We need a heavy-lift hexacopter for the catalogue: a battery-powered inspection drone for survey and inspection contractors, who hang scanners, cameras or cargo under it. Plan on 300 a year. It carries 35 kg, measures 1,900 mm across opposite motors, and should weigh 28 kg ready to fly without payload. Customers already own 6S 16 Ah packs (22.2 V, 65 x 195 x 77 mm, 2 kg each), so use those, at 44.4 V nominal, with a supply good for 9.3 kW continuous. I want 20 minutes in the air empty and 6 with the full load.

Payloads bolt up from below with four M6 on 200 x 300 mm, hang down up to 350 mm, and draw up to 25 W at 12 V. Crews work from a van. Broken down by hand, without tools, the body on its landing gear must go through a 900 mm doorway and under an 800 mm shelf. Somebody will mix up the clockwise and anticlockwise rotors when putting it together, and a wrong one must never get power. It works outdoors in showers, from -10 to +40 C, and a full-load touchdown at 0.5 m/s has to leave it straight. The ground crew must be able to stop every rotor from a distance whatever the autopilot is doing, but one broken wire in that stop circuit mustn't take out more than one rotor. It should also hold position if a satellite receiver fails.

On making it: we and our regular suppliers cover machining, casting, forging, welding, sheet and tube work, most kinds of plastic and rubber moulding, printing, coating and electronics assembly. Stock composite items can be bought, but nobody we use does custom composite lay-up.

## Design

**Sixty-seven kilos on six rotors**

The brief allows 28 kg plus 35 kg. My tally of this layout, with no lay-up available, comes nearer 32 kg, so I size for 67 kg. The rotors lean inward 5.5 degrees with the rising arms, so each lifts 67 x 9.81 / (6 x cos 5.5) = 110 N in hover. For strength I take 200 N per arm, a little above what I expect at full throttle on fresh packs.

On a 1,900 mm hexagon neighbouring rotors stand 950 mm apart. An 864 mm (34 inch) propeller leaves about 85 mm between discs. A 762 mm one would need 864/762, or 13% more power for the same lift, so I take the big one, bought balanced in carbon.

At 110 N the ideal power is 0.96 kW per rotor. With a propeller at 70% of ideal and 85% for motor and controller, that is 1.6 kW each and 9.7 kW in all. The shaft torque is about 4.3 N m near 3,040 rpm. A 100 rpm/V outrunner gives 0.095 N m per ampere, so 5.7 N m at its rated 60 A. It drives directly; a gearbox would add mass and wear for nothing.

Two packs in series make 44.4 V. One such pair holds 0.71 kWh; using 85% of it, and with the aircraft 4 kg lighter, full-load flight lasts about 4 minutes. Two pairs in parallel give 1.42 kWh and about 7.5 minutes, so there are four packs.

**Arms that come off**

From its joint to the pod's outer edge an arm is 722 mm long. Folded down from a joint 556 mm above the floor, it would hit the ground; folded sideways, its end would lie 788 mm from the centre, too far out for the doorway. So the arms plug in.

A polycarbonate shell 1.3 mm thick could be the arm's beam. Even at its full 76 mm root diameter all the way, its end would rise about 20 mm in hover. I use it only as a fairing, over a bought carbon tube of 50 x 47 mm. At 200 N and a 640 mm lever the tube sees 128 N m over 2,690 mm3, or 48 MPa, and it bends about 2 mm in hover. Blow moulding suits a closed, hollow shell with a pod at its end; the blow pin sizes the root. The two nose arms are red, so the pilot can see which way it faces.

The spar is bonded into a turned aluminium spigot, 55 mm across, which slides 95 mm into a socket. At the joint face its own wall carries the moment at 27 MPa. Thrust acts square to the arm, so almost nothing pulls the joint apart in steady flight; two over-centre latches draw it home by hand. A key pin lies left on one spin direction and right on the other. The right arm is clocked 6 mm before its contacts touch; the wrong one stops about 20 mm out, dead.

At the outer end a milled 6061 mount carries the motor above and the controller below, with its fins in the pod's open window. Two 6001 bearings sit in one bore of the motor base. Two 3 mm pins take the torque into the propeller: 7.6 N m at peak over a 21 mm circle is 360 N each, 51 MPa in shear. The propeller screws therefore only clamp. Every bell is drilled for two pairs of pins: clockwise rotors have theirs between the screws, anticlockwise ones in line with them.

**A soft body round a stiff ring**

The body has six stubs and one hatch, and no solid core could be drawn out of it. I mould it hollow in PA6, 2.5 mm thick, by rotational moulding. PA6 swells with damp and creeps, so it must not set the rotors' places. Three tubes right across would be the obvious skeleton, but they all meet at the centre, where the power hub and packs have to go. Instead, each socket is dowelled and screwed to a 4 mm bent rib, and six 3 mm webs join the ribs into a ring. Both are 5052 sheet, which takes the bends. I estimate 115 MPa in the ribs at 200 N per arm, against a yield of 193, still to be tested.

The shell floats on elastic sealant, with about 0.6 mm round each socket and 1.5 mm of room at the belly spacers and under the web feet. The floor doubler is PA6 too, so that heat and damp don't bow the floor under the inertial units. The lid is formed ABS, held by two latches. The 360 mm hatch under it passes the packs, whose outer corners lie 164 mm from the centre.

**Standing over the payload**

A 4 mm aluminium plate with the four M6 nuts bolts to the webs' feet through eight spacers, so flight loads cross no plastic. Its underside is 466 mm up, and the brace between the skids tops out at 28 mm, which leaves 438 mm.

Two bent hoops of 20 x 2 mm 6061 tube stand on two skids with foam sleeves. I take a 0.5 m/s touchdown as 2.3 times the weight, or 380 N a leg. With 282 mm from skid to clamp, that is 107 N m over 464 mm3: 231 MPa, just under yield. On two legs it would pass yield, and even a solid 20 mm bar would see 273 MPa. So the hoops need a wider tube, with clamps and tees to match; being stiffer it will land harder, which its sizing must allow for, and the mass is already over. The skids belong in the same sizing: their flat part runs 131 mm past the rear legs, and a touchdown on both tails alone would bring them to 215 MPa, before their bolt holes are counted. The holes at the rear legs leave about 290 of the 464 mm3, which makes it some 340 MPa, past yield, so the skids need a stronger tube too.

**Current, compasses and the stop**

Each string has a 350 A fuse and 4 AWG leads to a potted hub with two copper discs. From there a 12 AWG pair runs to each arm through a floating blind-mate connector. Each string's live lead is tied back along the link between its packs, so that the fields largely cancel at the compasses. These share their housings with three satellite receivers on masts. Upright, the masts reach 808 mm, too tall for the shelf, so they fold outward.

The six throttle pairs pass through a stop module, each on its own normally closed contact. It has its own radio, so the autopilot has no say. A 12 V, 3 A board feeds the video link and the payload socket.

With a single 9 V supply, one failure would stop every rotor and take the remote stop with it. So a second 9 V converter sits on the 12 V board, which has its own fuse and leads from the hub. It feeds the flight controller's second input and, through an output that no program can switch, the stop module's. Diodes keep the two supplies apart.

**Putting it together**

Sockets go in from outside, then ribs and webs through the hatch, all held by a fixture with six dummy spigots while the ring is screwed up and the sealant cures. The gear is built apart and bolted on. Hub, avionics, tray and packs follow from above. With the packs out, four screws free the tray and bare the electronics. Each red arm goes on before the white one opposite and comes off after it. If a crew forgets that with the packs out, the two rear arms alone pull the aircraft backward. On skids whose flat part ends 185 mm behind the centre they do so with 26 N m against the body's 18, and it tips. So the flat part runs on to 285 mm, which makes it 21 against 28. That is enough for a slope of about 5 degrees; on a steeper one the order still matters. Stronger motors will eat into it: 0.66 kg more on each arm would use it up, so the flat part has to be worked out again with them.

**Against the brief**

- 35 kg payload: to be tested. I expect 167 N per rotor at 44.4 V, 1.5 times hover. That is thin in gusts, and with one motor out at full load there is no useful reserve. Stronger motors and controllers, with leads and connectors to match, must let it land safely on the others; how strong is still open. They will pass the 200 N per arm I took for strength, so arms and ribs must be recalculated, and the mass will rise.
- 28 kg ready to fly: missed, at about 32 kg. Metal and mouldings cost the difference. Is 28 kg firm, or will you take 32 kg and what the changes add?
- 1,900 mm: met, at the propeller seats.
- 44.4 V and 9.3 kW: met on ratings, if the packs keep up. It means 209 A, or 105 A a string, against plugs of 250 A and fuses of 350 A. I assume packs of 25C, or 400 A; do your customers' packs have that, and can they take these plugs? Full-load hover itself will draw nearer 9.7 kW.
- Endurance: about 22 minutes empty and 7.5 loaded by these sums; to be tested. Each kilo that the changes add costs about a minute empty, so some 2 kg would use up the margin.
- Payload: bolt pattern met; height met, at 438 mm; power met on ratings, with 36 W less 8 W for video leaving 28 W.
- Doorway and shelf: met, at 790 mm wide and 722 mm high with the masts folded.
- No tools: met. No power to a wrong rotor: met. The key keeps a wrong arm dead. With drive pins alike on all arms, a wrong propeller could still be bolted on; as they are, its screw holes lie 45 degrees off once it sits on the pins, so it can't be screwed down.
- Touchdown at 0.5 m/s: missed on two legs with these hoops, and on both tails with these skids; to be tested with wider hoops and stronger skids. A 10 cm drop will bend the hoops.
- Showers and temperature: to be tested. Rain runs through the pods by design; the spars are plugged and drained. Cold packs give less, so endurance at -10 C has to be worked out, and so has the heat in the closed body at +40 C.
- Remote stop: one broken throttle wire stops one rotor, so met as wired; the radio's range is to be tested. With two 9 V supplies, neither the failure of one nor a broken supply lead stops a rotor or takes away the remote stop.
- Loss of one receiver: two remain; to be tested.
- 300 a year: no part needs custom lay-up, so that limit is met. It means 1,800 arms a year; whether moulds and bonding jigs can keep pace isn't shown, and their cycle times have to be worked out.

The arms have no fuses of their own, so a short could burn a 12 AWG lead before a 350 A fuse blows; each arm needs one at the hub, and its rating has to be worked out with the stronger motors. The battery plugs are the only hard isolation, which stays open: is that enough for your crews, or must I add a main switch? A tie holds each live lead to its link, but both swing aside for a change of packs. How far they disturb the compasses if laid back wrongly has to be measured, and a clip added if it is too much.

The model below still lacks the wider hoops, the stronger skids, the stronger motors with all that follows from them, and the arm fuses. We can't release it before all of them are in; the weight, the packs' rating and plugs, and the main switch are yours to settle.

design.py (build123d, millimetres) builds the pieces and their assembly, and ends with product, the parts list, where each made piece names the folder of its shop programs. Its other words: bodies: what moves as one, the first standing still; joins: how the copies of a body hold; joints: a tree, each at 0 in the pose drawn; after: joints that move first; holds_by: the pair that keeps a setting, or hand, or load; stops: copies that meet at the end of a range; followers: pushed along until they touch; cables: drawn only; order: each copy with the way it comes from, and how far; show: about six seconds of the product at work; comes_out: pulls right out; flexes: a piece that bends as the hinge; bends: pressed aside as the other moves; carries: the load of its use; yearly: how many are made in a year; spec: the ratings, loads, sizes and flows of such a product; drives: what moves each axis; tools: tool points with their payload; balances: it walks, flies, swims or balances. Part 1 of 4:

FILE: design.py
import functools
import math

from build123d import *


def sin(degrees):
    return math.sin(math.radians(degrees))


def cos(degrees):
    return math.cos(math.radians(degrees))


def tan(degrees):
    return math.tan(math.radians(degrees))


UP = (Align.CENTER, Align.CENTER, Align.MIN)
DOWN = (Align.CENTER, Align.CENTER, Align.MAX)
CLEAR = {2.5: 2.9, 3: 3.4, 4: 4.5, 5: 5.5, 6: 6.6}  # clearance holes
PITCH = {2.5: 0.45, 3: 0.5, 4: 0.7, 5: 0.8}
CLINCH_HOLE = {5: 6.4, 6: 8.7}  # for self-clinching nuts

# Layout. The nose lies toward -y, between the red arms; arm 1 points along +x.
WHEELBASE, ARMS = 1900, 6
DIHEDRAL = 5.5  # the arms rise by this angle, and the rotors lean inward by it
SEAM_R, SEAM_Z = 315, 556  # where an arm's axis crosses its joint
PROP_Z = 68  # propeller seat above the arm's axis
ARM_L = (WHEELBASE / 2 - SEAM_R + PROP_Z * sin(DIHEDRAL)) / cos(DIHEDRAL)
PARKED = (95, 92, 78, 92, 88, 92)  # each propeller's angle to its arm

BODY_R, BODY_WALL = 263, 2.5
BELLY_Z, BELLY_EDGE, BILGE = 476, 12, 58
FLANK_R, FLANK_Z, SHOULDER = 85, 559, 45
LEDGE_Z, LIP_Z, LIP_R, LIP_SLOPE, HATCH_R = 644, 652, 186, 60, 180  # sealing ledge and raised lip
LEDGE_R = BODY_R - FLANK_R + FLANK_R * sin(SHOULDER) - (LEDGE_Z - FLANK_Z - FLANK_R * cos(SHOULDER)) / tan(SHOULDER)
ROOT_D, STUB_BLEND = 76, 42
PAD_L, PAD_W, PAD_EDGE = 42, 26, 4  # mast pads
FLOOR_Z = BELLY_Z + BODY_WALL
GROMMET_HOLE, LEAD_TURN, LEAD_DOWN = 7, -9, 14  # a mast's lead enters the shoulder beside its pad
BELLY_GLAND, BELLY_HOLE = (0, -156), 12
BILGE_DRAIN, BILGE_DRAIN_R = 4, 212  # a drain under each socket
SWITCH_AZ, SWITCH_DOWN, SWITCH_HOLE, SWITCH, SWITCH_BUSH = 90, 8, 6.2, (13, 8, 10), (6, 8)  # the safety switch in the bilge at the tail

LID_Z, LID_WALL, LID_SKIRT, LID_KNEE, CROWN_R = 646, 1.5, 34, 90, 400
LID_R = LEDGE_R - (LID_Z - LEDGE_Z) / tan(SHOULDER)
SEAL_R, SEAL, SEAL_WALL, SEAL_SQUEEZE = 199, (9, 6), 1, 1.5  # a hollow D strip, which takes about 100 N in all
RING_IN_R, RING_Z, RING_T = 189, LEDGE_Z + SEAL[1] - SEAL_SQUEEZE, 3
LID_LATCH_AZ, LID_LIFT = (172, 352), 190
BACKING = (17, 14, 4)

# Over-centre draw latches; x runs across the seam. Shut, the bail pulls below the lever's pivot, and a safety catch hooks over the lever's tail.
# The bail is a spring of 170 N/mm. After the pivots' play it is drawn 0.5, which the screws' play alters by 0.2 at most, and it passes a hump of 0.45 to open
LATCH_T, LATCH_W, LATCH_PITCH, LATCH_HOLE = 1.5, 12, 8, 3.2
LATCH_PIVOT, BAIL_PIVOT, BAR_X = (-4, 6), (-15, 3.5), 15
LEVER_H, LEVER_END, BAIL_D, BAIL_W, BAIL_STRETCH = 8.5, -30, 2, 28, 0.6
BAIL_END = 3.5  # the bail's ends reach in through the lever to this far from its middle, and so stay in their holes as the legs spread under load
CATCH_T, CATCH_W, CATCH_ROOT, CATCH_BITE, CATCH_PLAY = 0.4, 7, -23, 1.2, 0.15
LATCH_OPEN, BAIL_OPEN, CATCH_OPEN = 80, 120, 13
BASE_HOLES, KEEPER_HOLES = (-9 - LATCH_PITCH, -9), (23, 23 + LATCH_PITCH)
# On the arms, base and keeper are screwed onto lugs of socket and spigot, which come through notches in the shells
LUG_D, LUG_FILLET, NOTCH_W, STUB_NOTCH, ARM_NOTCH = 77, 5, 17, (-28, 6), (37.5, 3)  # each notch's end and corner radius

ARM_WALL, ARM_GAP, GASKET_T, GASKET_BORE = 1.3, 1, 1.5, 66
ROOT_STRAIGHT = 50
NECK_X, NECK_D, NECK_BLEND = 520, 56, 70
POD_D, POD_H, BARREL_R, POD_EDGE, POD_MOUTH = 156, 76, 70, 5, 125
POD_FLOOR = ARM_WALL - POD_H / 2
POD_WINDOW, DRAIN_D = (104, 56, 10), 3  # the window bares the controller's fins and lets air and rain through the pod
SPAR_D, SPAR_BORE, SPAR_GLUE = 50, 47, 0.3
CUFF_D, CUFF_L = 55, 12  # a foam cuff centres the shell's neck on the spar

# Arm joint
PLUG_D, PLUG_PLAY, PLUG_L, SPIGOT_BOND = 55, 0.15, 95, 36
SHELL_GLUE = (0.6, 0.15)  # an elastic bead takes up the scatter of a stub's moulded wall; the arm's root is sized by its blow pin
SOCKET_D, SPIGOT_D = ROOT_D - 2 * (BODY_WALL + SHELL_GLUE[0]), ROOT_D - 2 * (ARM_WALL + SHELL_GLUE[1])
SOCKET_L, SOCKET_WAIST, MOUTH_D, FLANGE_L, FLANGE_BORE, FLANGE_PCD = 111, 58, 61, 12, 53, 61.4
NOSE_BORE, DISC_X, DISC_T, CUP_WALL, TONGUE_W, SPIGOT_RIM = 49, -72, 3, 3.5, 26, 12
KEY_D, KEY_L, KEY_SLOT, KEY_FLARE, KEY_X, KEY_BAND = 5, 10, 5.1, 3, -76, 65  # the key clocks the arm 6 mm before the contacts meet
TIGHT = 0.02  # pins and bearings sit in holes this much under their size
CONNECTOR, CONNECTOR_SCREWS, CONNECTOR_FLANGE, MATE_X, FLOAT = (26, 20), 35, (43, 22, 3), -85, 0.75
CONNECTOR_CORNER, CONNECTOR_KEY = 3, 6  # the lower corners are cut off, so that plug and receptacle fit their windows one way up only
DISC_SEAT, SEAT_L = DISC_X + DISC_T, 6  # a shoulder in the spigot lies between connector plate and spar
SPAR_X, WEEP_X = DISC_SEAT + SEAT_L, DISC_SEAT + SEAT_L / 2  # the spar drains through that shoulder, behind and below the plug
FLANGE_PIN = 6.5  # how deep the two dowels that locate a socket on its rib sit in it

# Frame: a rib closes each socket, and six webs join the ribs to a ring that leans in with them.
# The ring sets the rotors' places. The shell floats on it on elastic sealant, with 1.5 of room at the notches, the belly spacers and the floor
SHELL_ROOM = 1.5
RIB_T, RIB_W, RIB_FOOT, RIB_HEAD, RIB_BEND, RIB_CORNER = 4, 72, -54, 41, 5, 5
RIB_X, RIB_ROOM = -SOCKET_L - RIB_T, FLOAT + 0.25
WING, WING_HOLE, WING_HOLES = 23, 15, (-45, 32)
LEAN = math.degrees(math.atan(tan(DIHEDRAL) * cos(180 / ARMS)))
WING_TURN = math.degrees(math.acos(cos(LEAN) * cos(180 / ARMS) * cos(DIHEDRAL) + sin(LEAN) * sin(DIHEDRAL)))
WEB_T, WEB_L, WEB_Z, WEB_TOP, WEB_BEND, WEB_WINDOW = 3, 130, FLOOR_Z + SHELL_ROOM, 587, 4, (80, 44, 8)
WEB_R = (SEAM_R + RIB_X * cos(DIHEDRAL)) * cos(180 / ARMS) + RIB_W / 2 * sin(180 / ARMS) + (SEAM_Z + RIB_X * sin(DIHEDRAL) - WEB_Z) * tan(LEAN)
FOOT_R, FOOT_BOLT = 174, (183, 54)  # a web's foot takes the payload plate's bolts
TAB_R, TAB_W, TAB_SCREW = 163, 32, 171  # and its tab carries the battery tray or a current sensor
POWER_WEBS = (1, 4)  # the webs at tail and nose, which carry the fuses and sensors

# Drive
MOUNT_RING, MOUNT_PLUG, MOUNT_BORE, BULKHEAD, LEAD_HOLE, LEAD_Z = (-68, -62), 50, 43, 4, 14, -12
PRONG_END, PRONG_GAP, PRONG_TOP, PRONG_UNDER, PRONG_CORNER, RELIEF = 36, 24, 2, -14, 4, (56, 4)
ESC, ESC_HOLES, ESC_SINK, FIN = (90, 40, 22), (64, 32.5), 4, (2.8, 6, 5)  # the grooves' width, depth and pitch
MOTOR_Z, MOTOR_PCD, SEAT_PLAY = 1, 50, 0.1
BASE_D, BASE_H, TOWER_D, TOWER_H, TOWER_LIP = 62, 11, 36, 37, 24
SHAFT_D, BEARING_D, BEARING_W, BEARING_GAP = 12, 28, 8, 19  # bearings 6001-2RS
STACK_H = 2 * BEARING_W + BEARING_GAP
SLEEVE_D, SLEEVE_BORE, RETAINER_T = 16, 12.1, 2.5
PIN_D, PIN_L, PIN_SLIP = 3, 10, 3.1
SLOTS, POLES, STATOR_D, CORE_Z, CORE_H, TOOTH_W, YOKE_D = 36, 42, 105, 16, 18, 3.6, 80
CAN_D, CAN_BORE, CAN_Z, MAGNET_T = 118, 112, 13, 3
BELL_D, BELL_Z, BELL_RIM, BELL_EDGE, BELL_UNDER, BELL_TOP = 119, 38.5, 45, 46.5, 43, 54
BELL_BOSS = (47, 3)  # the raised hub's diameter and height
BELL_HUB, BELL_RECESS, SPOKES, SPOKE_W, VENT_R, VENT_CORNER = 44, 102, 6, 9, (24, 49.5), 3.5
CAN_SCREW_Z = (BELL_Z + BELL_RIM) / 2
HEAD_D, HEAD_T, PILOT_D, PILOT_TOP, SHAFT_THREAD = 15, 2, 10, 84, 12
RISER_D, PROP_PCD, CLAMP_D, CLAMP_T = 27, 33, 44, 4
DRIVE_PCD, DRIVE_PIN_L, DRIVE_SEAT = 21, 28, 7  # two pins take the torque from the bell through the spacer into the hub: 360 N each at 7.6 N m
DRIVE_AZ = (0, 45)  # between the screws for clockwise propellers, in line with them for anticlockwise ones, so that a wrong one can't be screwed down
PROP_WASHER = (9, 4.3, 1)  # a conical spring washer with 0.3 of travel keeps each screw tight as the hub beds in
SPAR_SEAL = [(2.9, 1.3), (-2.9, 1.3), (0, -3.6)]  # where the two power leads and the signal lead pass the bulkhead
SEAL_GRIP = 0.8  # their bung is this much larger than its hole

# Propeller 34 x 11.5 in carbon/epoxy, bought balanced
PROP_D, HUB_D, HUB_H, HUB_EDGE = 864, 46, 23, 2
BLADE = [  # radius, width, blade angle, height of the chord's middle, thickness
    (8, 42, 0, 7, 19), (35, 42, 16, 9, 16), (60, 50, 26, 12, 11.5), (95, 63, 25, 14, 8.5), (140, 75, 18.5, 15, 7.5), (215, 72, 12.5, 16, 6.2),
    (320, 54, 8.5, 17, 4.5), (385, 38, 7, 17.5, 3.2), (415, 26, 6.5, 18, 2.4), (PROP_D / 2, 10, 6, 18, 1.6)]
BLADE_EDGE = 1

# Masts
MAST_R, MAST_Z, MAST_AZ, MAST_FOLD = 244, 634, (67, 187, 307), 90
FOOT, FOOT_HOLES, FORK, FORK_GAP, MAST_PIVOT, TONGUE_R = (32, 14, 3), 23, (12, 12), 5, 11.5, 5
KNUCKLE_D, KNUCKLE_PITCH, KNUCKLE_NECK, KNUCKLE_Z, KNUCKLE_THREAD, KNUCKLE_TOP = 2 * TONGUE_R, 1, 8.5, 8, 19, 23
LOCK_D, LOCK_H, LOCK_TURNS = 14, 10, 3.5  # the knurled lock nut, and the turns that free the mast
ROD_D, ROD_BORE, ROD_L, ROD_SEAT, ROD_PLAY = 6, 4, 136, 10, 0.1
SAUCER_D, SAUCER_NECK, SAUCER_H, PUCK_D, PUCK_H = 26, (9, 12), 13, 62, 10
PUCK_PILOT = (12, 1.5)
SAUCER_Z = KNUCKLE_TOP + ROD_L - 2 * ROD_SEAT  # above the pivot
JOINER_D, JOINER_L, JOINER_Y, JOINER_Z = 7, 34, -5.5, 33  # the lead's plug, which lies against the rod
MAST_TIE = (2.5, 1, 5)  # width and thickness of the tie round rod and plug, and its place below the plug's top
NUT_PLATE = (31, 10, 5)

# Landing gear
TUBE_D, TUBE_WALL, BRACE_WALL, FOAM_D, FOAM_BORE = 20, 2, 1.5, 36, 19.4
TRACK, SKID_Z = 730, FOAM_D / 2
SKID_FRONT, SKID_BEND_Y, SKID_R, SKID_RISE, SKID_TAIL, RED_FROM = -385, 285, 80, 30, 96, -42  # flat so far back that it stands without packs on the two rear arms alone
HOOP_Y, HOOP_Z, HOOP_R, SPLAY, RAKE = 215, 453, 100, 26.5, 8
HOOP_H = (HOOP_Z - SKID_Z) / cos(RAKE)
HOOP_FLAT = TRACK / 2 - HOOP_H * tan(SPLAY) - HOOP_R * tan((90 - SPLAY) / 2)
BRACE_Y = -HOOP_H * sin(RAKE)
TEE_D, TEE_START, TEE_FLOOR, TEE_TOP, TEE_BOLT, TEE_PLAY = 26, 6.5, 20, 38, 29, 0.2
EYE_D, EYE_EDGE, EYE_GLUE = 24, 5.5, 0.1  # the brace's tee goes round the skid, so that no hole lies where the skid bends most
LEG_L = HOOP_H / cos(SPLAY) - HOOP_R * tan((90 - SPLAY) / 2) - TEE_FLOOR
TEE_SKEW = math.degrees(math.asin(cos(SPLAY) * sin(RAKE)))
TEE_ROLL = math.degrees(math.atan(tan(SPLAY) / cos(RAKE)))
BUNG_HEAD, BUNG_L = 2, 12
STAY_D, STAY_L, STAY_EDGE = 8, 18, 0.3  # a spacer inside the skid keeps each leg's bolt from crushing it
STAY_TOP = math.sqrt((TUBE_D / 2 - TUBE_WALL) ** 2 - (STAY_D / 2 - STAY_EDGE) ** 2)
CLAMP_X, JAW, JAW_GAP, JAW_BOLTS = 78, (10, 42, 12.5), 0.5, 30
PLATE_Z, PLATE_T = HOOP_Z + JAW[2] + JAW_GAP, 4
PLATE_EDGE = [(66, -262), (92, -240), (122, -195), (143, -140), (112, -70), (112, 70), (143, 140), (122, 195), (92, 240)]
PAYLOAD_HOLES = (200, 300)  # four M6 nuts, close to the plate's own bolts
BELLY_NECK, BELLY_FLANGE = 16, (24, 1.5)  # a belly spacer, and the flange on which the shell rests
PAYLOAD_SOCKET, PAYLOAD_SOCKET_AT = (16, 11, 6), (-34, -130)  # 12 V, under the plate

# Inside the body
DECK_R, DECK_T = 170, 3  # the doubler is of the shell's own material, so that heat and damp leave the floor flat under the inertial units
DECK_SLOT, DECK_SLOT_R, DECK_GLAND, SIGHT_D = (96, 32), 112, BELLY_HOLE + 4, 3
DECK_Z = FLOOR_Z + DECK_T
TRAY_Z, TRAY_T, TRAY_BEND, TRAY_LIP = 545, 2, 2, 16
PACK_PAD, PACK_PAD_Y = (126, 12, 2), (40, 91)  # foam strips keep the packs off the tray's floor and lips
PACK, PACK_Z = (65, 195, 77), TRAY_Z + TRAY_T + PACK_PAD[2]  # 6S 16 Ah packs, on edge
PAIR_X = PACK[0] + 2
PACK_X = [pair + side * PACK[0] / 2 for pair in (-PAIR_X, PAIR_X) for side in (-1, 1)]
STRAP_Y, STRAP_W, STRAP_T = 40, 20, 1.5
XT90, XT90_PINS, XT90_TAB = (21, 10), 11, (2, 4.5, 8)
PACK_PLUG, PACK_PINS, PACK_PLUG_X, PLUG_PAD = (34, 15), 17, (30, 108), (28, 16, 2)  # 10 mm poles; the plugs lie on top of the packs, with 26 or more between them
HOLDER, HOLDER_Z, HOLDER_BOLTS, FUSE_STUDS = (70, 30, 26), 570, 80, 50.8  # M8 studs at the pitch of a MEGA fuse
SENSOR, SENSOR_R, SENSOR_BORE = (28, 28, 12), 146, 12
CUP_D, CUP_BORE, CUP_FLOOR = 78, 64, 2.4
CUP_H, HUB_PLUG_Z = CUP_FLOOR + XT90[0], CUP_FLOOR + XT90[0] / 2
BUS_D, BUS_T, BUS_HOLE, BUS_SPACER = 62, 2, 30, (46, 5)  # the two discs and their spacer fit between the sockets' tabs
BUS_SPACER_HOLE = BUS_HOLE - 2
MINUS_Z, PLUS_Z = HUB_PLUG_Z - BUS_SPACER[1] / 2 - BUS_T, HUB_PLUG_Z + BUS_SPACER[1] / 2
BRANCH_FUSE, BRANCH_R, BRANCH_AZ = (11, 28), 23, (30, 210)
AWG4, AWG12, PHASE, SIGNAL, THIN, TWIN = 10, 4.5, 3.5, 2.5, 2, 3.5
AWG4_BEND = 3.2 * AWG4
TAPE = (24, 16, 2)
BOARD, BOARD_HOLES, BOARD_LIFT = (76, 44, 1.6), (68, 36), 8
BOARD_IN, BOARD_OUT, BOARD_AUX, WIRE_PITCH = (33, 0), (-32, 7), (-32, -6), 4.6  # its leads and its payload terminal
BOARD_BACKUP = (22, -12)  # the second 9 V supply leaves here
LAMP, LAMP_DIP = (27, 27, 8), 11.5
RADIO, RADIO_AT = (45, 18, 24), (-34, -253)


# Places
def arm_place(k):
    """On the arm's axis at the seam: x outward, z along the rotor's axis."""
    return Rot(0, 0, 360 / ARMS * k) * Pos(SEAM_R, 0, SEAM_Z) * Rot(0, -DIHEDRAL, 0)


def pod_place(k):
    return arm_place(k) * Pos(ARM_L, 0, 0)


def rotor_place(k):
    return pod_place(k) * Rot(0, 0, PARKED[k])


ALONG_ARM = Rot(0, 90, 0) * Rot(0, 0, 90)  # z outward, y up


def joint_place(k):
    """Turned over on every second arm, so that the key takes only an arm of the right spin."""
    return arm_place(k) * ALONG_ARM * Rot(0, 0, 180 * (k % 2))


def wing_place(side):
    """On a rib, at the inner corner of a wing: x out of the wing's face, y along it."""
    return Pos(0, side * RIB_W / 2, 0) * Rot(0, 0, side * WING_TURN)


def rib_place(k):
    return arm_place(k) * Pos(RIB_X, 0, 0)


def web_place(k):
    """Between ribs k and k + 1, on the body's axis."""
    return Rot(0, 0, 360 / ARMS * (k + 0.5))


def flank_place(azimuth, dip):
    """On the body's flank, dip degrees below its widest line: y up, z out of it."""
    return Rot(0, 0, azimuth + 90) * Pos(0, FLANK_R - BODY_R, FLANK_Z) * Rot(90 + dip, 0, 0) * Pos(0, 0, FLANK_R)


def rim_place(azimuth):
    """On the shoulder at the lid's seam: x up the slope, z out of it."""
    return Rot(0, 0, azimuth) * Pos((LEDGE_R + LID_R) / 2, 0, (LEDGE_Z + LID_Z) / 2) * Rot(0, SHOULDER, 0) * Rot(0, 0, 180)


def mast_place(azimuth):
    return Rot(0, 0, azimuth) * Pos(MAST_R, 0, MAST_Z)


def lead_place(azimuth):
    return rim_place(azimuth + LEAD_TURN) * Pos(-LEAD_DOWN, 0, 0)


def hoop_place(end):
    return Pos(0, end * HOOP_Y, HOOP_Z) * Rot(-RAKE, 0, 0)


def skid_place(side):
    return Pos(side * TRACK / 2, 0, SKID_Z)


def bolt_place(side, end):
    """On a skid, in its own frame: z toward the leg at that end, or toward the brace for end 0."""
    return Pos(0, BRACE_Y + end * HOOP_Y, 0) * Rot(0, -side * (TEE_ROLL if end else 90), 0)


def tee_place(side, end):
    return skid_place(side) * bolt_place(side, end) * Rot(-TEE_SKEW * abs(end), 0, 0)


def grid(size):
    return [(a * size[0] / 2, b * size[1] / 2) for a, b in ((1, 1), (-1, 1), (-1, -1), (1, -1))]


def ring(diameter, count, start=0):
    return [(diameter / 2 * cos(start + 360 / count * k), diameter / 2 * sin(start + 360 / count * k)) for k in range(count)]


# Holes that are drilled in a jig: (place, diameter, depth), each going down its place's z
def drill_all(holes):
    """The drills' paths as solids."""
    return [place * Solid.make_cylinder(d / 2, depth + 1, Plane((0, 0, -depth), x_dir=(3, 2, 0))) for place, d, depth in holes]


def seam_holes(xs):
    """The latch screws above and below, in the arm's frame."""
    return [Rot(turn, 0, 0) * Pos(x, 0, ROOT_D / 2) for turn in (0, 180) for x in xs]


def lid_latch_holes(xs):
    return [rim_place(a) * Pos(x, 0, 0) for a in LID_LATCH_AZ for x in xs]


def foot_holes():
    return [mast_place(a) * Pos(0, y, 0) for a in MAST_AZ for y in (-FOOT_HOLES / 2, FOOT_HOLES / 2)]


UNDER, INWARD = Rot(180, 0, 0), Rot(0, -90, 0)
WEB_FEET = [(k, web_place(k) * Pos(FOOT_BOLT[0], side * FOOT_BOLT[1], 0)) for k in range(ARMS) for side in (-1, 1)]
BELLY_BOLTS = [(k, place) for k, place in WEB_FEET if abs(place.position.Y) > HOOP_Y / 2]  # the eight that lie over the payload plate
BELLY_POINTS = [(place.position.X, place.position.Y) for _, place in BELLY_BOLTS]
SWITCH_PLACE = flank_place(SWITCH_AZ, 90 - BILGE) * Pos(0, -SWITCH_DOWN, 0)
BODY_HOLES = [
    *[(p, CLEAR[3], 4) for p in lid_latch_holes(BASE_HOLES) + foot_holes()],
    *[(lead_place(a), GROMMET_HOLE, 4) for a in MAST_AZ],
    *[(Pos(x, y, BELLY_Z) * UNDER, BELLY_NECK + 2 * SHELL_ROOM, 4) for x, y in BELLY_POINTS],
    *[(Pos(x, y, BELLY_Z) * UNDER, BILGE_DRAIN, 4) for x, y in ring(2 * BILGE_DRAIN_R, ARMS)],
    (Pos(*BELLY_GLAND, BELLY_Z) * UNDER, BELLY_HOLE, 4), (SWITCH_PLACE, SWITCH_HOLE, 4)]
LID_HOLES = [(p, CLEAR[3], 4) for p in lid_latch_holes(KEEPER_HOLES)]
ARM_HOLES = [(Pos(ARM_NOTCH[0] + 5, 0, -ROOT_D / 2) * UNDER, DRAIN_D, 4)]


# Turned outlines: (diameter, z) or (diameter, z, chamfer), from the lower end of the bore round the outside and back
def chamfered(outline):
    points = []
    for before, (d, z, *edge), after in zip(outline[-1:] + outline, outline, outline[1:] + outline):
        corner = Vector(d / 2, z)
        ways = [(Vector(p[0] / 2, p[1]) - corner).normalized() for p in (before, after)]
        points += [corner + way * edge[0] for way in ways] if edge else [corner]
    return [(p.X, p.Y) for p in points]


def half_section(outline):
    return Face(Wire.make_polygon([(r, 0, z) for r, z in chamfered(outline)]))


def bush(outside, bore, length, edge=0.3):
    return [(bore, 0, edge), (outside, 0, edge), (outside, length, edge), (bore, length, edge)]


# Shells
def fairing(place, tube, radius, inset, reach, nearest):
    """The path of a ball that rolls round between a tube along place's x and a shell at x = reach.

    nearest gives the shell's normal under a point, and the point's height over the shell."""
    rows = []
    for angle in range(0, 360, 15):
        out = (place * Pos(0, cos(angle), sin(angle))).position - place.position
        x = 0
        for _ in range(30):
            centre = (place * Pos(x, 0, 0)).position + out * (tube / 2 + radius)
            normal, height = nearest(centre)
            x += math.copysign(1, reach) * (height - radius)
        rows.append([centre - (out * (6 - k) + normal * k).normalized() * (radius + inset + 0.25) for k in range(7)])
    rings = [Wire(Edge.make_spline(list(row), periodic=True, parameters=list(range(len(rows) + 1)))) for row in zip(*rows)]
    front, back = (Vertex((place * Pos(x, 0, 0)).position) for x in (0, reach))
    skins = [Shell.make_loft(rings), Shell.make_loft([front, rings[0]], True), Shell.make_loft([rings[-1], back], True)]
    return Solid(Shell([face for skin in skins for face in skin.faces()]))


def over_ring(point, ring_r, ring_z, radius):
    """The normal of a torus round the z axis under a point, and the point's height over it."""
    ray = point - Vector(point.X, point.Y, 0).normalized() * ring_r - Vector(0, 0, ring_z)
    return ray.normalized(), ray.length - radius


def stub_blend(inset):
    return fairing(arm_place(0) * Pos(-5, 0, 0), ROOT_D, STUB_BLEND, inset, -135, lambda point: over_ring(point, BODY_R - FLANK_R, FLANK_Z, FLANK_R))


def mast_pad(inset):
    with BuildPart() as pad:
        with BuildSketch(Plane((-PAD_W / 2, 0, -inset))):
            RectangleRounded(2 * (PAD_W - inset), PAD_L - 2 * inset, 12 - inset)
        extrude(amount=-55, taper=-3)
        fillet(pad.edges().group_by(Axis.Z)[-1], PAD_EDGE - inset)
    return pad.part


@functools.cache
def body_skin(inset, beyond):
    """The closed body, inset from its outside, with the stubs running beyond their seams."""
    belly, ledge, lip, radius = BELLY_Z + inset, LEDGE_Z - inset, LIP_Z - inset, FLANK_R - inset
    middle, lip_r = Vector(BODY_R - FLANK_R, FLANK_Z), LIP_R - inset * tan(LIP_SLOPE / 2)
    low, high = middle + Vector(sin(BILGE), -cos(BILGE)) * radius, middle + Vector(sin(SHOULDER), cos(SHOULDER)) * radius
    corner = (low.X - (low.Y - belly) / tan(BILGE), belly)
    rim = (high.X - (ledge - high.Y) / tan(SHOULDER), ledge)
    blend, pad = stub_blend(inset), mast_pad(inset)
    with BuildPart() as skin:
        with BuildSketch(Plane.XZ.rotated((0, 0, 90))) as profile:
            with BuildLine():
                RadiusArc(low, high, -radius)
                Polyline(high, rim, (lip_r + (lip - ledge) / tan(LIP_SLOPE), ledge), (lip_r, lip), (0, lip), (0, belly), corner, low)
            make_face()
            fillet(profile.vertices().sort_by_distance(corner)[0], BELLY_EDGE - inset)
        revolve(axis=Axis.Z)
        with Locations(*[arm_place(k) * Pos(beyond, 0, 0) * Rot(0, 90, 0) * Rot(0, 0, 50) for k in range(ARMS)]):
            Cylinder(ROOT_D / 2 - inset, 120, align=DOWN)
        with PolarLocations(0, ARMS):
            add(blend)
        with Locations(*map(mast_place, MAST_AZ)):
            add(pad)
    return skin.part


def notches(end, corner):
    """The room for the two latch lugs, above and below, from the seam to x = end."""
    with BuildPart() as room:
        with BuildSketch(Plane.XY.offset(-ROOT_D / 2 - 1)):
            RectangleRounded(2 * abs(end), NOTCH_W, corner)
        extrude(amount=ROOT_D + 2)
    return room.part


def make_body():
    outside, inside, notch = body_skin(0, 0), body_skin(BODY_WALL, 1), notches(*STUB_NOTCH)
    with BuildPart() as body:
        add(outside)
        add(inside, mode=Mode.SUBTRACT)
        with Locations((0, 0, LIP_Z)):
            Cylinder(HATCH_R, 4 * BODY_WALL, mode=Mode.SUBTRACT)
        add([arm_place(k) * notch for k in range(ARMS)] + drill_all(BODY_HOLES), mode=Mode.SUBTRACT)
    return body.part


def lid_skin(inset, below=0):
    """The dome: a straight skirt, a knee and a crown, inset from the outside and run on below its rim."""
    normal = lambda angle: Vector(sin(angle), cos(angle))
    skirt = Vector(LID_R, LID_Z) + Vector(-cos(SHOULDER), sin(SHOULDER)) * LID_SKIRT
    knee = skirt - normal(SHOULDER) * LID_KNEE
    turn = math.degrees(math.asin(knee.X / (CROWN_R - LID_KNEE)))
    crown = knee - normal(turn) * (CROWN_R - LID_KNEE)
    first, second = (knee + normal(a) * (LID_KNEE - inset) for a in (SHOULDER, turn))
    top, foot = (0, crown.Y + CROWN_R - inset), LID_Z - below
    with BuildPart() as skin:
        with BuildSketch(Plane.XZ):
            with BuildLine():
                Polyline(top, (0, foot), (first.X + (first.Y - foot) / tan(SHOULDER), foot), first)
                RadiusArc(first, second, inset - LID_KNEE)
                RadiusArc(second, top, inset - CROWN_R)
            make_face()
        revolve(axis=Axis.Z)
    return skin.part


def make_lid():
    outside, inside = lid_skin(0), lid_skin(LID_WALL, 1)
    with BuildPart() as lid:
        add(outside)
        add(inside, mode=Mode.SUBTRACT)
        add(drill_all(LID_HOLES), mode=Mode.SUBTRACT)
    return lid.part


POD_TURN = math.degrees(math.asin((POD_H / 2 - POD_EDGE) / (BARREL_R - POD_EDGE)))  # where the barrel runs into its rounded edge
POD_CORNER = (POD_D / 2 - BARREL_R + (BARREL_R - POD_EDGE) * cos(POD_TURN), POD_H / 2 - POD_EDGE)


def over_pod(point):
    barrel = over_ring(point, POD_D / 2 - BARREL_R, 0, BARREL_R)
    return barrel if abs(barrel[0].Z) < sin(POD_TURN) else over_ring(point, POD_CORNER[0], math.copysign(POD_CORNER[1], point.Z), POD_EDGE)


def pod_skin(inset):
    top, radius = POD_H / 2 - inset, BARREL_R - inset
    end = POD_D / 2 - BARREL_R + math.sqrt(radius ** 2 - top ** 2)
    with BuildPart() as pod:
        with BuildSketch(Plane.XZ) as profile:
            with BuildLine():
                RadiusArc((end, -top), (end, top), -radius)
                Polyline((end, top), (0, top), (0, -top), (end, -top))
            make_face()
            fillet(profile.vertices().group_by(Axis.X)[-1], POD_EDGE - inset)
        revolve(axis=Axis.Z)
    return pod.part


@functools.cache
def arm_skin(inset, start):
    """The closed arm from x = start: a straight root, a taper, a faired neck and the barrel of the pod."""
    pod, neck = pod_skin(inset), fairing(Pos(NECK_X - ARM_L, 0, 0), NECK_D, NECK_BLEND, inset, ARM_L - NECK_X, over_pod)
    root, slim = ROOT_D / 2 - inset, NECK_D / 2 - inset
    with BuildPart() as skin:
        with BuildSketch(Plane.XZ.rotated((50, 0, 0))):
            Polygon((start, 0), (ARM_L - POD_D / 3, 0), (ARM_L - POD_D / 3, slim), (NECK_X, slim), (ROOT_STRAIGHT, root), (start, root), align=None)
        revolve(axis=Axis.X)
        with Locations((ARM_L, 0, 0)):
            add(pod)
            add(neck)
    return skin.part


def make_arm():
    outside, inside, notch = arm_skin(0, ARM_GAP), arm_skin(ARM_WALL, -1), notches(*ARM_NOTCH)
    with BuildPart() as arm:
        add(outside)
        add(inside, mode=Mode.SUBTRACT)
        with Locations((ARM_L, 0, POD_H / 2)):
            Cylinder(POD_MOUTH / 2, 16, mode=Mode.SUBTRACT)
        with BuildSketch(Plane((ARM_L, 0, POD_FLOOR))):
            RectangleRounded(*POD_WINDOW)
        extrude(amount=2 * ARM_WALL, both=True, mode=Mode.SUBTRACT)
        add([notch] + drill_all(ARM_HOLES), mode=Mode.SUBTRACT)
    return arm.part


# Propellers
def blade_section(radius, width, angle, height, thickness, hand):
    """An aerofoil, fuller above than below, with blunt edges. hand 1 turns anticlockwise from above."""
    def skin(share, lift):
        y = width * (0.5 - share)
        fullness = 2.6 * math.sqrt(share) * (1 - share)
        return Vector(radius, hand * y, height + y * tan(angle) + math.copysign(BLADE_EDGE / 2, lift) + lift * fullness * (thickness - BLADE_EDGE))
    shares = (0, 0.04, 0.14, 0.32, 0.55, 0.78, 1)
    upper, lower = ([skin(s, lift) for s in shares] for lift in (0.8, -0.2))
    along = [math.sqrt(s) for s in shares]
    return Wire([Edge.make_spline(upper, parameters=along), Edge.make_line(upper[-1], lower[-1]),
                 Edge.make_spline(lower, parameters=along).reversed(), Edge.make_line(lower[0], upper[0])])


def propeller(hand):
    blade = Solid.make_loft([blade_section(*row, hand) for row in BLADE])
    with BuildPart() as prop:
        Cylinder(HUB_D / 2, HUB_H, align=UP)
        fillet(prop.edges().filter_by(GeomType.CIRCLE), HUB_EDGE)
        with PolarLocations(0, 2):
            add(blade)
        with Locations((0, 0, HUB_H)):
            Hole(PILOT_D / 2)
            with Locations(*ring(PROP_PCD, 4, 45)):
                Hole(CLEAR[4] / 2)
        with Locations(*ring(DRIVE_PCD, 2, DRIVE_AZ[hand > 0])):
            Cylinder(PIN_SLIP / 2, DRIVE_PIN_L - DRIVE_SEAT - (PROP_Z - BELL_TOP) + 1, align=UP, mode=Mode.SUBTRACT)
    return prop.part


def make_propeller_ccw():
    return propeller(1)


def make_propeller_cw():
    return propeller(-1)


# Lid fittings
RING_R = LID_R - LID_WALL / sin(SHOULDER) - (RING_Z - LID_Z) / tan(SHOULDER) - 0.1


def make_lid_ring():
    with BuildPart() as rim:
        Cone(RING_R, RING_R - RING_T / tan(SHOULDER), RING_T, align=UP)
        with Locations((0, 0, RING_T)):
            Hole(RING_IN_R)
    return rim.part


def flat_ring(outside, bore, thickness, holes=()):
    with BuildPart() as washer:
        with BuildSketch():
            Circle(outside / 2)
            Circle(bore / 2, mode=Mode.SUBTRACT)
        extrude(amount=thickness)
        if holes:
            add(drill_all(holes), mode=Mode.SUBTRACT)
    return washer.part


def make_lid_seal():
    with BuildPart() as seal:
        with BuildSketch(Plane.XZ) as section:
            with Locations((SEAL_R, SEAL[1] / 2)):
                Rectangle(*SEAL)
            fillet(section.vertices().group_by(Axis.Y)[-1], SEAL[0] / 2 - 0.5)
            with Locations((SEAL_R, SEAL[1] / 2)):
                Ellipse(SEAL[0] / 2 - SEAL_WALL, SEAL[1] / 2 - SEAL_WALL, mode=Mode.SUBTRACT)
        revolve(axis=Axis.Z)
    return seal.part


def nut_strip(size, pitch):
    with BuildPart() as strip:
        with BuildSketch():
            RectangleRounded(size[0], size[1], 3)
        extrude(amount=size[2])
        with Locations((-pitch / 2, 0, size[2]), (pitch / 2, 0, size[2])):
            Hole(3 / 2)
    return strip.part


def make_backing_plate():
    return nut_strip(BACKING, LATCH_PITCH)


def make_nut_plate():
    return nut_strip(NUT_PLATE, FOOT_HOLES)


# Draw latch
LEVER_SIDE = LATCH_W / 2 + 0.2


def make_latch_base():
    """The lever's back lies on its two cheeks, and the bail's ends swing past behind them."""
    start, end = CATCH_ROOT, LATCH_PIVOT[0] + 2.5
    with BuildPart() as base:
        with Locations(((start + end) / 2, 0, 0)):
            Box(end - start, LATCH_W, LATCH_T, align=UP)
        with BuildSketch(Plane.XZ.offset(LATCH_W / 2 - 1), Plane.XZ.offset(-LATCH_W / 2)):
            with Locations(LATCH_PIVOT):
                Circle(2.2)
            Polygon((BAIL_PIVOT[0] + 2, 0), (end, 0), (LATCH_PIVOT[0] + 2, LATCH_PIVOT[1]), (LATCH_PIVOT[0] - 3, LATCH_PIVOT[1] + 1), (LATCH_PIVOT[0] - 5, LEVER_H), (BAIL_PIVOT[0] + 2, LEVER_H), align=None)
        extrude(amount=1)
        with Locations((LATCH_PIVOT[0], 0, LATCH_PIVOT[1])):
            Cylinder(1, LATCH_W + 4, rotation=(90, 0, 0))
        with Locations(*[(x, 0, LATCH_T) for x in BASE_HOLES]):
            Hole(LATCH_HOLE / 2)
    return base.part


def make_latch_lever():
    with BuildPart() as lever:
        with BuildSketch(Plane.XY.offset(LEVER_H)):
            with Locations(((LEVER_END + LATCH_PIVOT[0]) / 2, 0)):
                RectangleRounded(LATCH_PIVOT[0] - LEVER_END, 2 * LEVER_SIDE + 2, 0.8)
            with Locations((sum(BASE_HOLES) / 2, 0)):
                SlotCenterToCenter(LATCH_PITCH, 6.5, mode=Mode.SUBTRACT)
        extrude(amount=1)
        with BuildSketch(Plane.XZ.offset(LEVER_SIDE), Plane.XZ.offset(-LEVER_SIDE - 1)):
            Polygon((LEVER_END + 3, LEVER_H), (BAIL_PIVOT[0] - 3, 0.8), (BAIL_PIVOT[0] + 3, 0.8), (LATCH_PIVOT[0], LATCH_PIVOT[1] - 3), (LATCH_PIVOT[0], LEVER_H), align=None)
            with Locations(LATCH_PIVOT):
                Circle(LEVER_H - LATCH_PIVOT[1] - 0.2)
                Circle(1.03, mode=Mode.SUBTRACT)
            with Locations(BAIL_PIVOT):
                Circle(BAIL_D / 2 + 0.05, mode=Mode.SUBTRACT)
        extrude(amount=1)
    return lever.part


def make_latch_bail():
    """Drawn at its free length: its bar lies in the keeper, and its ends fall short of the lever's holes by its stretch."""
    x, leg, end = BAIL_PIVOT[0] + BAIL_STRETCH, BAIL_W / 2, BAIL_END
    with BuildPart() as bail:
        with BuildLine(Plane.XY.offset(BAIL_PIVOT[1])) as wire:
            FilletPolyline((x, end), (x, leg), (BAR_X, leg), (BAR_X, -leg), (x, -leg), (x, -end), radius=2.5)
        with BuildSketch(Plane(wire.line @ 0, z_dir=wire.line % 0)):
            Circle(BAIL_D / 2)
        sweep(path=wire.line)
    return bail.part


CATCH_X, CATCH_Z = LEVER_END - CATCH_PLAY - CATCH_T / 2, LATCH_T + CATCH_T / 2  # its heel


def make_latch_catch():
    """A leaf spring on the base. The closing lever slides down its ramp and snaps under its hook; a thumb pushes it back."""
    hook, tip = LEVER_H + 1 + CATCH_PLAY + CATCH_T / 2, LEVER_END + CATCH_BITE
    corners = [(CATCH_ROOT + 2.5, CATCH_Z), (CATCH_X, CATCH_Z), (CATCH_X, hook), (tip + 0.3, hook), (CATCH_X - 1, hook + 3.5)]
    with BuildPart() as catch:
        extrude(bent_strip(Plane.XZ, corners, CATCH_T, 0.1), CATCH_W / 2, both=True)
    return catch.part


def make_latch_keeper():
    """Its hook curls over the bail's bar."""
    seat, start, end = BAR_X, BAR_X - 3, KEEPER_HOLES[1] + 4
    with BuildPart() as keeper:
        with Locations(((start + end) / 2, 0, 0)):
            Box(end - start, LATCH_W, LATCH_T, align=UP)
        fillet(keeper.edges().filter_by(Axis.Z).group_by(Axis.X)[-1], 4)
        with BuildSketch(Plane.XZ):
            with Locations((seat, BAIL_PIVOT[1])):
                Circle(BAIL_D / 2 + LATCH_T)
                with Locations((1, 0)):
                    Rectangle(6, 10, align=(Align.MIN, Align.CENTER), mode=Mode.SUBTRACT)
            with Locations((seat - 0.75, 0)):
                Rectangle(3.5, BAIL_PIVOT[1] - 1.2, align=(Align.CENTER, Align.MIN))
            with Locations((seat + 2, BAIL_PIVOT[1])):
                SlotCenterToCenter(4, BAIL_D + 0.04, mode=Mode.SUBTRACT)
        extrude(amount=LATCH_W / 2 - 1, both=True)
        with Locations(*[(x, 0, LATCH_T) for x in KEEPER_HOLES]):
            Hole(LATCH_HOLE / 2)
    return keeper.part


# Arm joint; z runs outward along the arm from the seam
BAND = BASE_HOLES[0] - 3.5  # from here to its mouth the socket is bonded in the stub
SOCKET = [(FLANGE_BORE, -SOCKET_L, 0.3), (SOCKET_D, -SOCKET_L, 0.5), (SOCKET_D, FLANGE_L - SOCKET_L), (SOCKET_WAIST, FLANGE_L - SOCKET_L + 2), (SOCKET_WAIST, KEY_X - 8), (KEY_BAND, KEY_X - 4),
          (KEY_BAND, KEY_X + 4), (SOCKET_WAIST, KEY_X + 5), (SOCKET_WAIST, BAND - 14), (SOCKET_D - 0.4, BAND - 4.2), (LUG_D, BAND), (LUG_D, 0), (PLUG_D, 0, 0.8), (PLUG_D, -PLUG_L - 2), (FLANGE_BORE, -PLUG_L - 3)]
SPIGOT_BORE, SPIGOT_BACK = SPIGOT_D - 2 * CUP_WALL, ARM_GAP + 3
SPIGOT = [(NOSE_BORE, -PLUG_L, 0.5), (PLUG_D - PLUG_PLAY, -PLUG_L, 1), (PLUG_D - PLUG_PLAY, 0), (MOUTH_D, 0), (MOUTH_D, ARM_GAP), (LUG_D, ARM_GAP), (LUG_D, SPIGOT_BOND, 2.5),
          (SPIGOT_BORE, SPIGOT_BOND, 0.3), (SPIGOT_BORE, SPIGOT_BACK), (SPAR_D + SPAR_GLUE, SPIGOT_BACK, 0.8), (SPAR_D + SPAR_GLUE, SPAR_X), (SPAR_BORE, SPAR_X), (SPAR_BORE, DISC_SEAT),
          (NOSE_BORE, DISC_SEAT)]


def cross_holes(xs, outside, diameter, depth):
    """Holes above and below in socket or spigot, which lie either way up."""
    return [(ALONG_ARM.inverse() * p * Pos(0, 0, (outside - ROOT_D) / 2), diameter, depth) for p in seam_holes(xs)]


FLANGE_PINS = ring(FLANGE_PCD, 2, 90)
KEY_PLACE = Pos(KEY_BAND / 2, 0, KEY_X) * Rot(0, 90, 0)
SOCKET_TAPS = [*cross_holes(BASE_HOLES, ROOT_D, 3, (ROOT_D - PLUG_D) / 2 + 1.2), *[(Pos(x, y, -SOCKET_L) * UNDER, 4, 9.2) for x, y in ring(FLANGE_PCD, 6)]]
SOCKET_REAMED = [(KEY_PLACE, KEY_D - TIGHT, 6), *[(Pos(x, y, -SOCKET_L) * UNDER, PIN_D - TIGHT, FLANGE_PIN + 1) for x, y in FLANGE_PINS]]
SOCKET_WEEPS, SPIGOT_WEEPS = cross_holes([WEEP_X], SOCKET_WAIST, DRAIN_D + 1, 3), cross_holes([WEEP_X], PLUG_D, DRAIN_D, 5)
SPIGOT_TAPS = cross_holes(KEEPER_HOLES, ROOT_D, 3, (ROOT_D - SPIGOT_BORE) / 2 + 1.5)
KEY_END = DISC_SEAT + 1.5
KEY_WAY = [(KEY_SLOT / 2 + KEY_FLARE, -PLUG_L), (KEY_SLOT / 2, KEY_FLARE - PLUG_L), (KEY_SLOT / 2, KEY_END)]


def lugged(diameter):
    """The section of a glue seat with a flat-topped latch lug above and below."""
    with BuildSketch() as section:
        Circle(diameter / 2)
        Rectangle(LATCH_W, ROOT_D + 2 * LUG_FILLET)
        fillet(section.vertices().filter_by(lambda v: abs(abs(v.X) - LATCH_W / 2) < 0.01 and abs(v.Y) < ROOT_D / 2), LUG_FILLET)
        Rectangle(2 * LUG_D, ROOT_D, mode=Mode.INTERSECT)
    return section.sketch


def make_socket():
    """Its lugs key it in the stub's notches, and two dowels locate it on its rib."""
    section = lugged(SOCKET_D)
    with BuildPart() as socket:
        revolve(half_section(SOCKET), Axis.Z)
        with BuildSketch():
            Circle(LUG_D)
            add(section, mode=Mode.SUBTRACT)
        extrude(amount=2 * BAND, mode=Mode.SUBTRACT)
        add(drill_all(SOCKET_TAPS + SOCKET_REAMED + SOCKET_WEEPS), mode=Mode.SUBTRACT)
    return socket.part


def make_stub_bead():
    """It lies between socket and stub, and fills the notches round the lugs."""
    notch, socket = ALONG_ARM.inverse() * notches(*STUB_NOTCH), make_socket()
    with BuildPart() as bead:
        Cylinder(ROOT_D / 2, -STUB_NOTCH[0], align=DOWN)
        add(notch, mode=Mode.INTERSECT)
        Cylinder(ROOT_D / 2 - BODY_WALL, -BAND, align=DOWN)
        Cylinder(SOCKET_D / 2, -STUB_NOTCH[0], align=DOWN, mode=Mode.SUBTRACT)
        Box(LATCH_W, ROOT_D, -BAND, align=DOWN, mode=Mode.SUBTRACT)
        add(socket, mode=Mode.SUBTRACT)
    return bead.part


def make_spigot():
    """A sleeve on the spar's root. Its rim takes the shell, and the lugs on its two tongues take the keepers."""
    section = lugged(SPIGOT_D)
    with BuildPart() as spigot:
        revolve(half_section(SPIGOT), Axis.Z)
        with BuildSketch():
            Circle(LUG_D)
            add(section, mode=Mode.SUBTRACT)
        extrude(amount=SPIGOT_BOND, mode=Mode.SUBTRACT)
        with BuildSketch(Plane.YZ) as way:
            Polygon(*KEY_WAY, *[(-y, z) for y, z in KEY_WAY[::-1]], align=None)
            fillet(way.vertices().group_by(Axis.Y)[-1], 1.5)
        extrude(amount=PLUG_D, mode=Mode.SUBTRACT)
        with Locations(*[(side * (TONGUE_W + SPIGOT_D) / 2, 0, SPIGOT_RIM) for side in (-1, 1)]):
            Box(SPIGOT_D, SPIGOT_D + 2, SPIGOT_BOND, align=UP, mode=Mode.SUBTRACT)
        add(drill_all(SPIGOT_TAPS + SPIGOT_WEEPS), mode=Mode.SUBTRACT)
    return spigot.part


def make_gasket():
    return flat_ring(ROOT_D, GASKET_BORE, GASKET_T)


SPAR_L = ARM_L + MOUNT_RING[0] - SPAR_X


def make_spar():
    return flat_ring(SPAR_D, SPAR_BORE, SPAR_L)


def make_neck_cuff():
    return flat_ring(CUFF_D, SPAR_D, CUFF_L)


CONNECTOR_HOLES = [(-CONNECTOR_SCREWS / 2, 0), (CONNECTOR_SCREWS / 2, 0)]

def connector_outline(room=0):
    """The connector's keyed section, with room all round."""
    with BuildSketch() as outline:
        Rectangle(CONNECTOR[0] + 2 * room, CONNECTOR[1] + 2 * room)
        fillet(outline.vertices().group_by(Axis.Y)[-1], CONNECTOR_CORNER)
        chamfer(outline.vertices().group_by(Axis.Y)[0], CONNECTOR_KEY + room * (1 - tan(45 / 2)))
    return outline.sketch


def make_connector_plate():
    """It goes in from the spigot's nose onto the shoulder. Its ear lies in the key way, and so clocks the plug to the key; turned over, it serves the other hand."""
    window = connector_outline(0.2)
    with BuildPart() as plate:
        with BuildSketch():
            Circle(NOSE_BORE / 2 - 0.12)
            Rectangle(PLUG_D / 2 - 0.5, KEY_SLOT - 0.3, align=(Align.MIN, Align.CENTER))
            add(window, mode=Mode.SUBTRACT)
            with Locations(*CONNECTOR_HOLES):
                Circle(3 / 2, mode=Mode.SUBTRACT)
        extrude(amount=DISC_T)
    return plate.part


POWER_PINS, SIGNAL_PINS = [(6.5, 3), (-6.5, 3)], [(3, -6), (-3, -6)]  # the signal and its own return
CONTACTS = [(POWER_PINS, 6, 10), (SIGNAL_PINS, 2, 8)]  # with the pins' diameter and length
RECEPTACLE_BACK, PLUG_BACK, PLUG_FACE = RIB_X - CONNECTOR_FLANGE[2] - 4, DISC_SEAT + 4, MATE_X + 0.3
FLOAT_BUSH = [(3.2, 0), (4.5, 0), (4.5, CONNECTOR_FLANGE[2] + 0.1), (7.5, CONNECTOR_FLANGE[2] + 0.1), (7.5, CONNECTOR_FLANGE[2] + 1), (3.2, CONNECTOR_FLANGE[2] + 1)]


def connector_half(back, front, seat, hole):
    outline = connector_outline()
    with BuildPart() as half:
        with BuildSketch(Plane.XY.offset(back)):
            add(outline)
        extrude(amount=front - back)
        with BuildSketch(Plane.XY.offset(seat)):
            SlotOverall(*CONNECTOR_FLANGE[:2])
            with Locations(*CONNECTOR_HOLES):
                Circle(hole / 2, mode=Mode.SUBTRACT)
        extrude(amount=-CONNECTOR_FLANGE[2])
    return half.part


def make_arm_receptacle():
    """It floats on two bushes, and its funnels lead it onto the pins."""
    shell = connector_half(RECEPTACLE_BACK, MATE_X, RIB_X, FLOAT_BUSH[1][0] + 2 * FLOAT)
    with BuildPart() as receptacle:
        add(shell)
        for pins, d, length in CONTACTS:
            with Locations(*[(x, y, MATE_X) for x, y in pins]):
                CounterSinkHole(d / 2 + 0.05, d / 2 + 1, length + 1, 90)
    return receptacle.part


def make_float_bush():
    return turned(FLOAT_BUSH)


def make_arm_plug():
    """Its pins lie within the spigot's nose, and its back is potted."""
    shell = connector_half(PLUG_BACK, PLUG_FACE, DISC_X, CLEAR[3])
    with BuildPart() as plug:
        add(shell)
        for pins, d, length in CONTACTS:
            with Locations(*[(x, y, PLUG_FACE) for x, y in pins]):
                Cylinder(d / 2, length, align=DOWN)
            chamfer(plug.edges().filter_by_position(Axis.Z, PLUG_FACE - length - 0.1, PLUG_FACE - length + 0.1), d / 4)
    return plug.part


# Frame
def bent_strip(plane, corners, thickness, radius):
    """The section of a bent sheet, by the corners of its middle line."""
    with BuildSketch(plane) as section:
        with BuildLine():
            FilletPolyline(*corners, radius=radius + thickness / 2)
        trace(line_width=thickness)
    return section.sketch


WING_SCREWS = [wing_place(side) * Pos(0, side * WING_HOLE, z) * INWARD for side in (-1, 1) for z in WING_HOLES]
RIB_HOLES = [*[(place, CLINCH_HOLE[5], RIB_T + 1) for place in WING_SCREWS], *[(Pos(0, y, z) * INWARD, CLEAR[4], RIB_T + 1) for y, z in ring(FLANGE_PCD, 6)],
             *[(Pos(0, y, z) * INWARD, PIN_SLIP, RIB_T + 1) for y, z in FLANGE_PINS]]
RIB_TAPS = [(Pos(0, y, z) * INWARD, 3, RIB_T + 1.5) for y, z in CONNECTOR_HOLES]


def make_rib():
    """Stands square to its arm, with its inner face at x = 0; its wings turn in to the two webs."""
    corner = RIB_W / 2 + RIB_T / 2 * tan(WING_TURN / 2)
    tips = [tuple((wing_place(side) * Pos(RIB_T / 2, side * WING, 0)).position)[:2] for side in (-1, 1)]
    section = bent_strip(Plane.XY.offset(RIB_FOOT), [tips[0], (RIB_T / 2, -corner), (RIB_T / 2, corner), tips[1]], RIB_T, RIB_BEND)
    window = connector_outline(RIB_ROOM)
    with BuildPart() as rib:
        extrude(section, RIB_HEAD - RIB_FOOT, dir=(0, 0, 1))
        fillet(rib.edges().filter_by(lambda edge: abs(edge.length - RIB_T) < 0.01 and abs(edge.center().Y) > RIB_W / 2 + WING / 2), RIB_CORNER)
        with BuildSketch(Plane.YZ):
            add(window)
        extrude(amount=RIB_T, mode=Mode.SUBTRACT)
        add(drill_all(RIB_HOLES + RIB_TAPS), mode=Mode.SUBTRACT)
    return rib.part


WEB_SCREWS = [web_place(0).inverse() * rib_place(k) * place * Pos(0, 0, WEB_T) for k, places in ((0, WING_SCREWS[2:]), (1, WING_SCREWS[:2])) for place in places]
LINTEL_Z = TRAY_Z + WEB_BEND + WEB_T


def web_wall(z):
    """The middle of a web's wall at that height."""
    return WEB_R - (z - WEB_Z) * tan(LEAN) - WEB_T / 2 / cos(LEAN), z


HOLDER_PLACE = Pos(web_wall(HOLDER_Z)[0], 0, HOLDER_Z) * Rot(0, -LEAN, 0) * INWARD * Rot(0, 0, -90) * Pos(0, 0, WEB_T / 2)  # on the wall's inside: y up, z inward
HOLDER_EARS = [Pos(x, 0, 0) for x in (-HOLDER_BOLTS / 2, HOLDER_BOLTS / 2)]
WEB_HOLES = [*[(place, CLEAR[5], WEB_T + 1) for place in WEB_SCREWS], (Pos(TAB_SCREW, 0, TRAY_Z), CLINCH_HOLE[5], WEB_T + 1),
             *[(Pos(FOOT_BOLT[0], side * FOOT_BOLT[1], WEB_Z) * UNDER, CLINCH_HOLE[5], WEB_T + 1) for side in (-1, 1)],
             *[(HOLDER_PLACE * ear, CLEAR[4], WEB_T + 1) for ear in HOLDER_EARS]]


def make_web():
    """A leaning wall with a foot; the tab is bent up out of its window."""
    foot, tab = WEB_Z + WEB_T / 2, TRAY_Z - WEB_T / 2
    with BuildPart() as web:
        extrude(bent_strip(Plane.XZ, [(FOOT_R, foot), web_wall(foot), web_wall(WEB_TOP)], WEB_T, WEB_BEND), WEB_L / 2, both=True)
        with BuildSketch(Plane((web_wall(LINTEL_Z)[0], 0, LINTEL_Z), x_dir=(0, 1, 0), z_dir=(cos(LEAN), 0, sin(LEAN)))):
            RectangleRounded(*WEB_WINDOW, align=(Align.CENTER, Align.MAX))
        extrude(amount=WEB_T, both=True, mode=Mode.SUBTRACT)
        extrude(bent_strip(Plane.XZ, [(TAB_R, tab), web_wall(tab), web_wall(LINTEL_Z + WEB_T)], WEB_T, WEB_BEND), TAB_W / 2, both=True)
        add(drill_all(WEB_HOLES), mode=Mode.SUBTRACT)
    return web.part


# Pod
MOUNT_START = MOUNT_RING[0] - MOUNT_PLUG
MOUNT = [(MOUNT_BORE, MOUNT_START, 0.3), (SPAR_BORE - SPAR_GLUE, MOUNT_START, 0.8), (SPAR_BORE - SPAR_GLUE, MOUNT_RING[0]), (SPAR_D, MOUNT_RING[0]), (SPAR_D, PRONG_END), (0, PRONG_END),
         (0, MOUNT_RING[1] - BULKHEAD), (MOUNT_BORE, MOUNT_RING[1] - BULKHEAD)]
MOUNT_HOLES = [*[(ALONG_ARM.inverse() * Pos(x, y, MOTOR_Z), CLEAR[4], MOTOR_Z - PRONG_UNDER) for x, y in ring(MOTOR_PCD, 4, 45)],
               (Pos(0, LEAD_Z, MOUNT_RING[1] - BULKHEAD) * UNDER, LEAD_HOLE, BULKHEAD + 1)]
MOUNT_TAPS = [(ALONG_ARM.inverse() * Pos(x, y, PRONG_UNDER) * UNDER, 3, 8.5) for x, y in grid(ESC_HOLES)]


def make_motor_mount():
    """Its z runs along the spar from the motor's axis, and its y is up. A hollow plug, a bulkhead, and two prongs that carry the motor above and the controller below."""
    reach = 2 * (PRONG_END - MOUNT_RING[1])
    with BuildPart() as mount:
        revolve(half_section(MOUNT), Axis.Z)
        with BuildSketch(Plane.YZ):
            with Locations((PRONG_TOP + SPAR_D / 2, PRONG_END), (PRONG_UNDER - SPAR_D / 2, PRONG_END)):
                RectangleRounded(SPAR_D, reach, PRONG_CORNER)
            with Locations((PRONG_UNDER + RELIEF[1] - SPAR_D / 2, 0)):
                RectangleRounded(SPAR_D, RELIEF[0], PRONG_CORNER)  # room for the motor screws' heads
        extrude(amount=SPAR_D, both=True, mode=Mode.SUBTRACT)
        with BuildSketch(Plane.XZ):
            with Locations((0, PRONG_END)):
                RectangleRounded(PRONG_GAP, reach, PRONG_CORNER)
        extrude(amount=SPAR_D, both=True, mode=Mode.SUBTRACT)
        with Locations(ALONG_ARM.inverse() * Pos(0, 0, MOTOR_Z)):
            Cylinder((BASE_D + SEAT_PLAY) / 2, PRONG_TOP, align=UP, mode=Mode.SUBTRACT)  # the seat that centres the motor
        add(drill_all(MOUNT_HOLES + MOUNT_TAPS), mode=Mode.SUBTRACT)
    return mount.part


def make_speed_controller():
    """Its fins are below, in the pod's window."""
    with BuildPart() as case:
        Box(*ESC, align=UP)
        fillet(case.edges().filter_by(Axis.Z), 3)
        with GridLocations(0, FIN[2], 1, 5):
            Box(ESC[0], *FIN[:2], align=UP, mode=Mode.SUBTRACT)
        with GridLocations(0, 6 * FIN[2], 1, 2):
            Box(ESC_HOLES[0] - 12, *FIN[:2], align=UP, mode=Mode.SUBTRACT)
        with Locations(*[Pos(x, y, 0) * UNDER for x, y in grid(ESC_HOLES)]):
            CounterBoreHole(CLEAR[3] / 2, 3.1, ESC_SINK)
    return case.part


def make_lead_clip():
    with BuildPart() as clip:
        Box(16, 18, 1.5, align=UP)
        Box(6, 3 * PHASE + 4, PHASE + 3.5, align=UP)
        with Locations((0, 0, 1.5)):
            Box(6, 3 * PHASE + 1, PHASE + 0.5, align=UP, mode=Mode.SUBTRACT)
    return clip.part


def turned(outline):
    with BuildPart() as piece:
        revolve(half_section(outline), Axis.Z)
    return piece.part


# Motor: outrunner, 36 slots, 42 poles, 100 rpm/V
MOTOR_BASE = [(BEARING_D - TIGHT, 0, 0.5), (BASE_D, 0, 0.5), (BASE_D, BASE_H, 0.5), (TOWER_D - 0.05, BASE_H), (TOWER_D - 0.05, TOWER_H, 0.8), (TOWER_LIP, TOWER_H), (TOWER_LIP, STACK_H),
              (BEARING_D - TIGHT, STACK_H)]
BELL_BORE = SHAFT_D - 0.03
BELL = [(BELL_BORE, BELL_UNDER), (BELL_RECESS, BELL_UNDER), (BELL_RECESS, BELL_Z), (CAN_BORE - 0.05, BELL_Z, 0.4), (CAN_BORE - 0.05, BELL_RIM), (BELL_D, BELL_RIM), (BELL_D, BELL_EDGE),
        (BELL_BOSS[0], BELL_TOP - BELL_BOSS[1]), (BELL_HUB, BELL_TOP), (HEAD_D + 1, BELL_TOP), (HEAD_D + 1, BELL_TOP - HEAD_T), (BELL_BORE, BELL_TOP - HEAD_T, 0.7)]
SHAFT_END, SHAFT_CORNER = MOTOR_Z + 0.5, 0.6
SHAFT = [(0, SHAFT_END), (SHAFT_D, SHAFT_END, 0.5), (SHAFT_D, BELL_TOP - HEAD_T, SHAFT_CORNER), (HEAD_D, BELL_TOP - HEAD_T), (HEAD_D, BELL_TOP - 0.2),
         (PILOT_D - 0.1, BELL_TOP - 0.2, SHAFT_CORNER), (PILOT_D - 0.1, PILOT_TOP, 1), (0, PILOT_TOP)]
INNER_SPACER = bush(SLEEVE_D, SLEEVE_BORE, BEARING_GAP)
OUTER_SPACER = bush(BEARING_D - 0.1, TOWER_LIP + 0.5, BEARING_GAP)
COLLAR = bush(SLEEVE_D, SLEEVE_BORE, BELL_UNDER - MOTOR_Z - STACK_H)
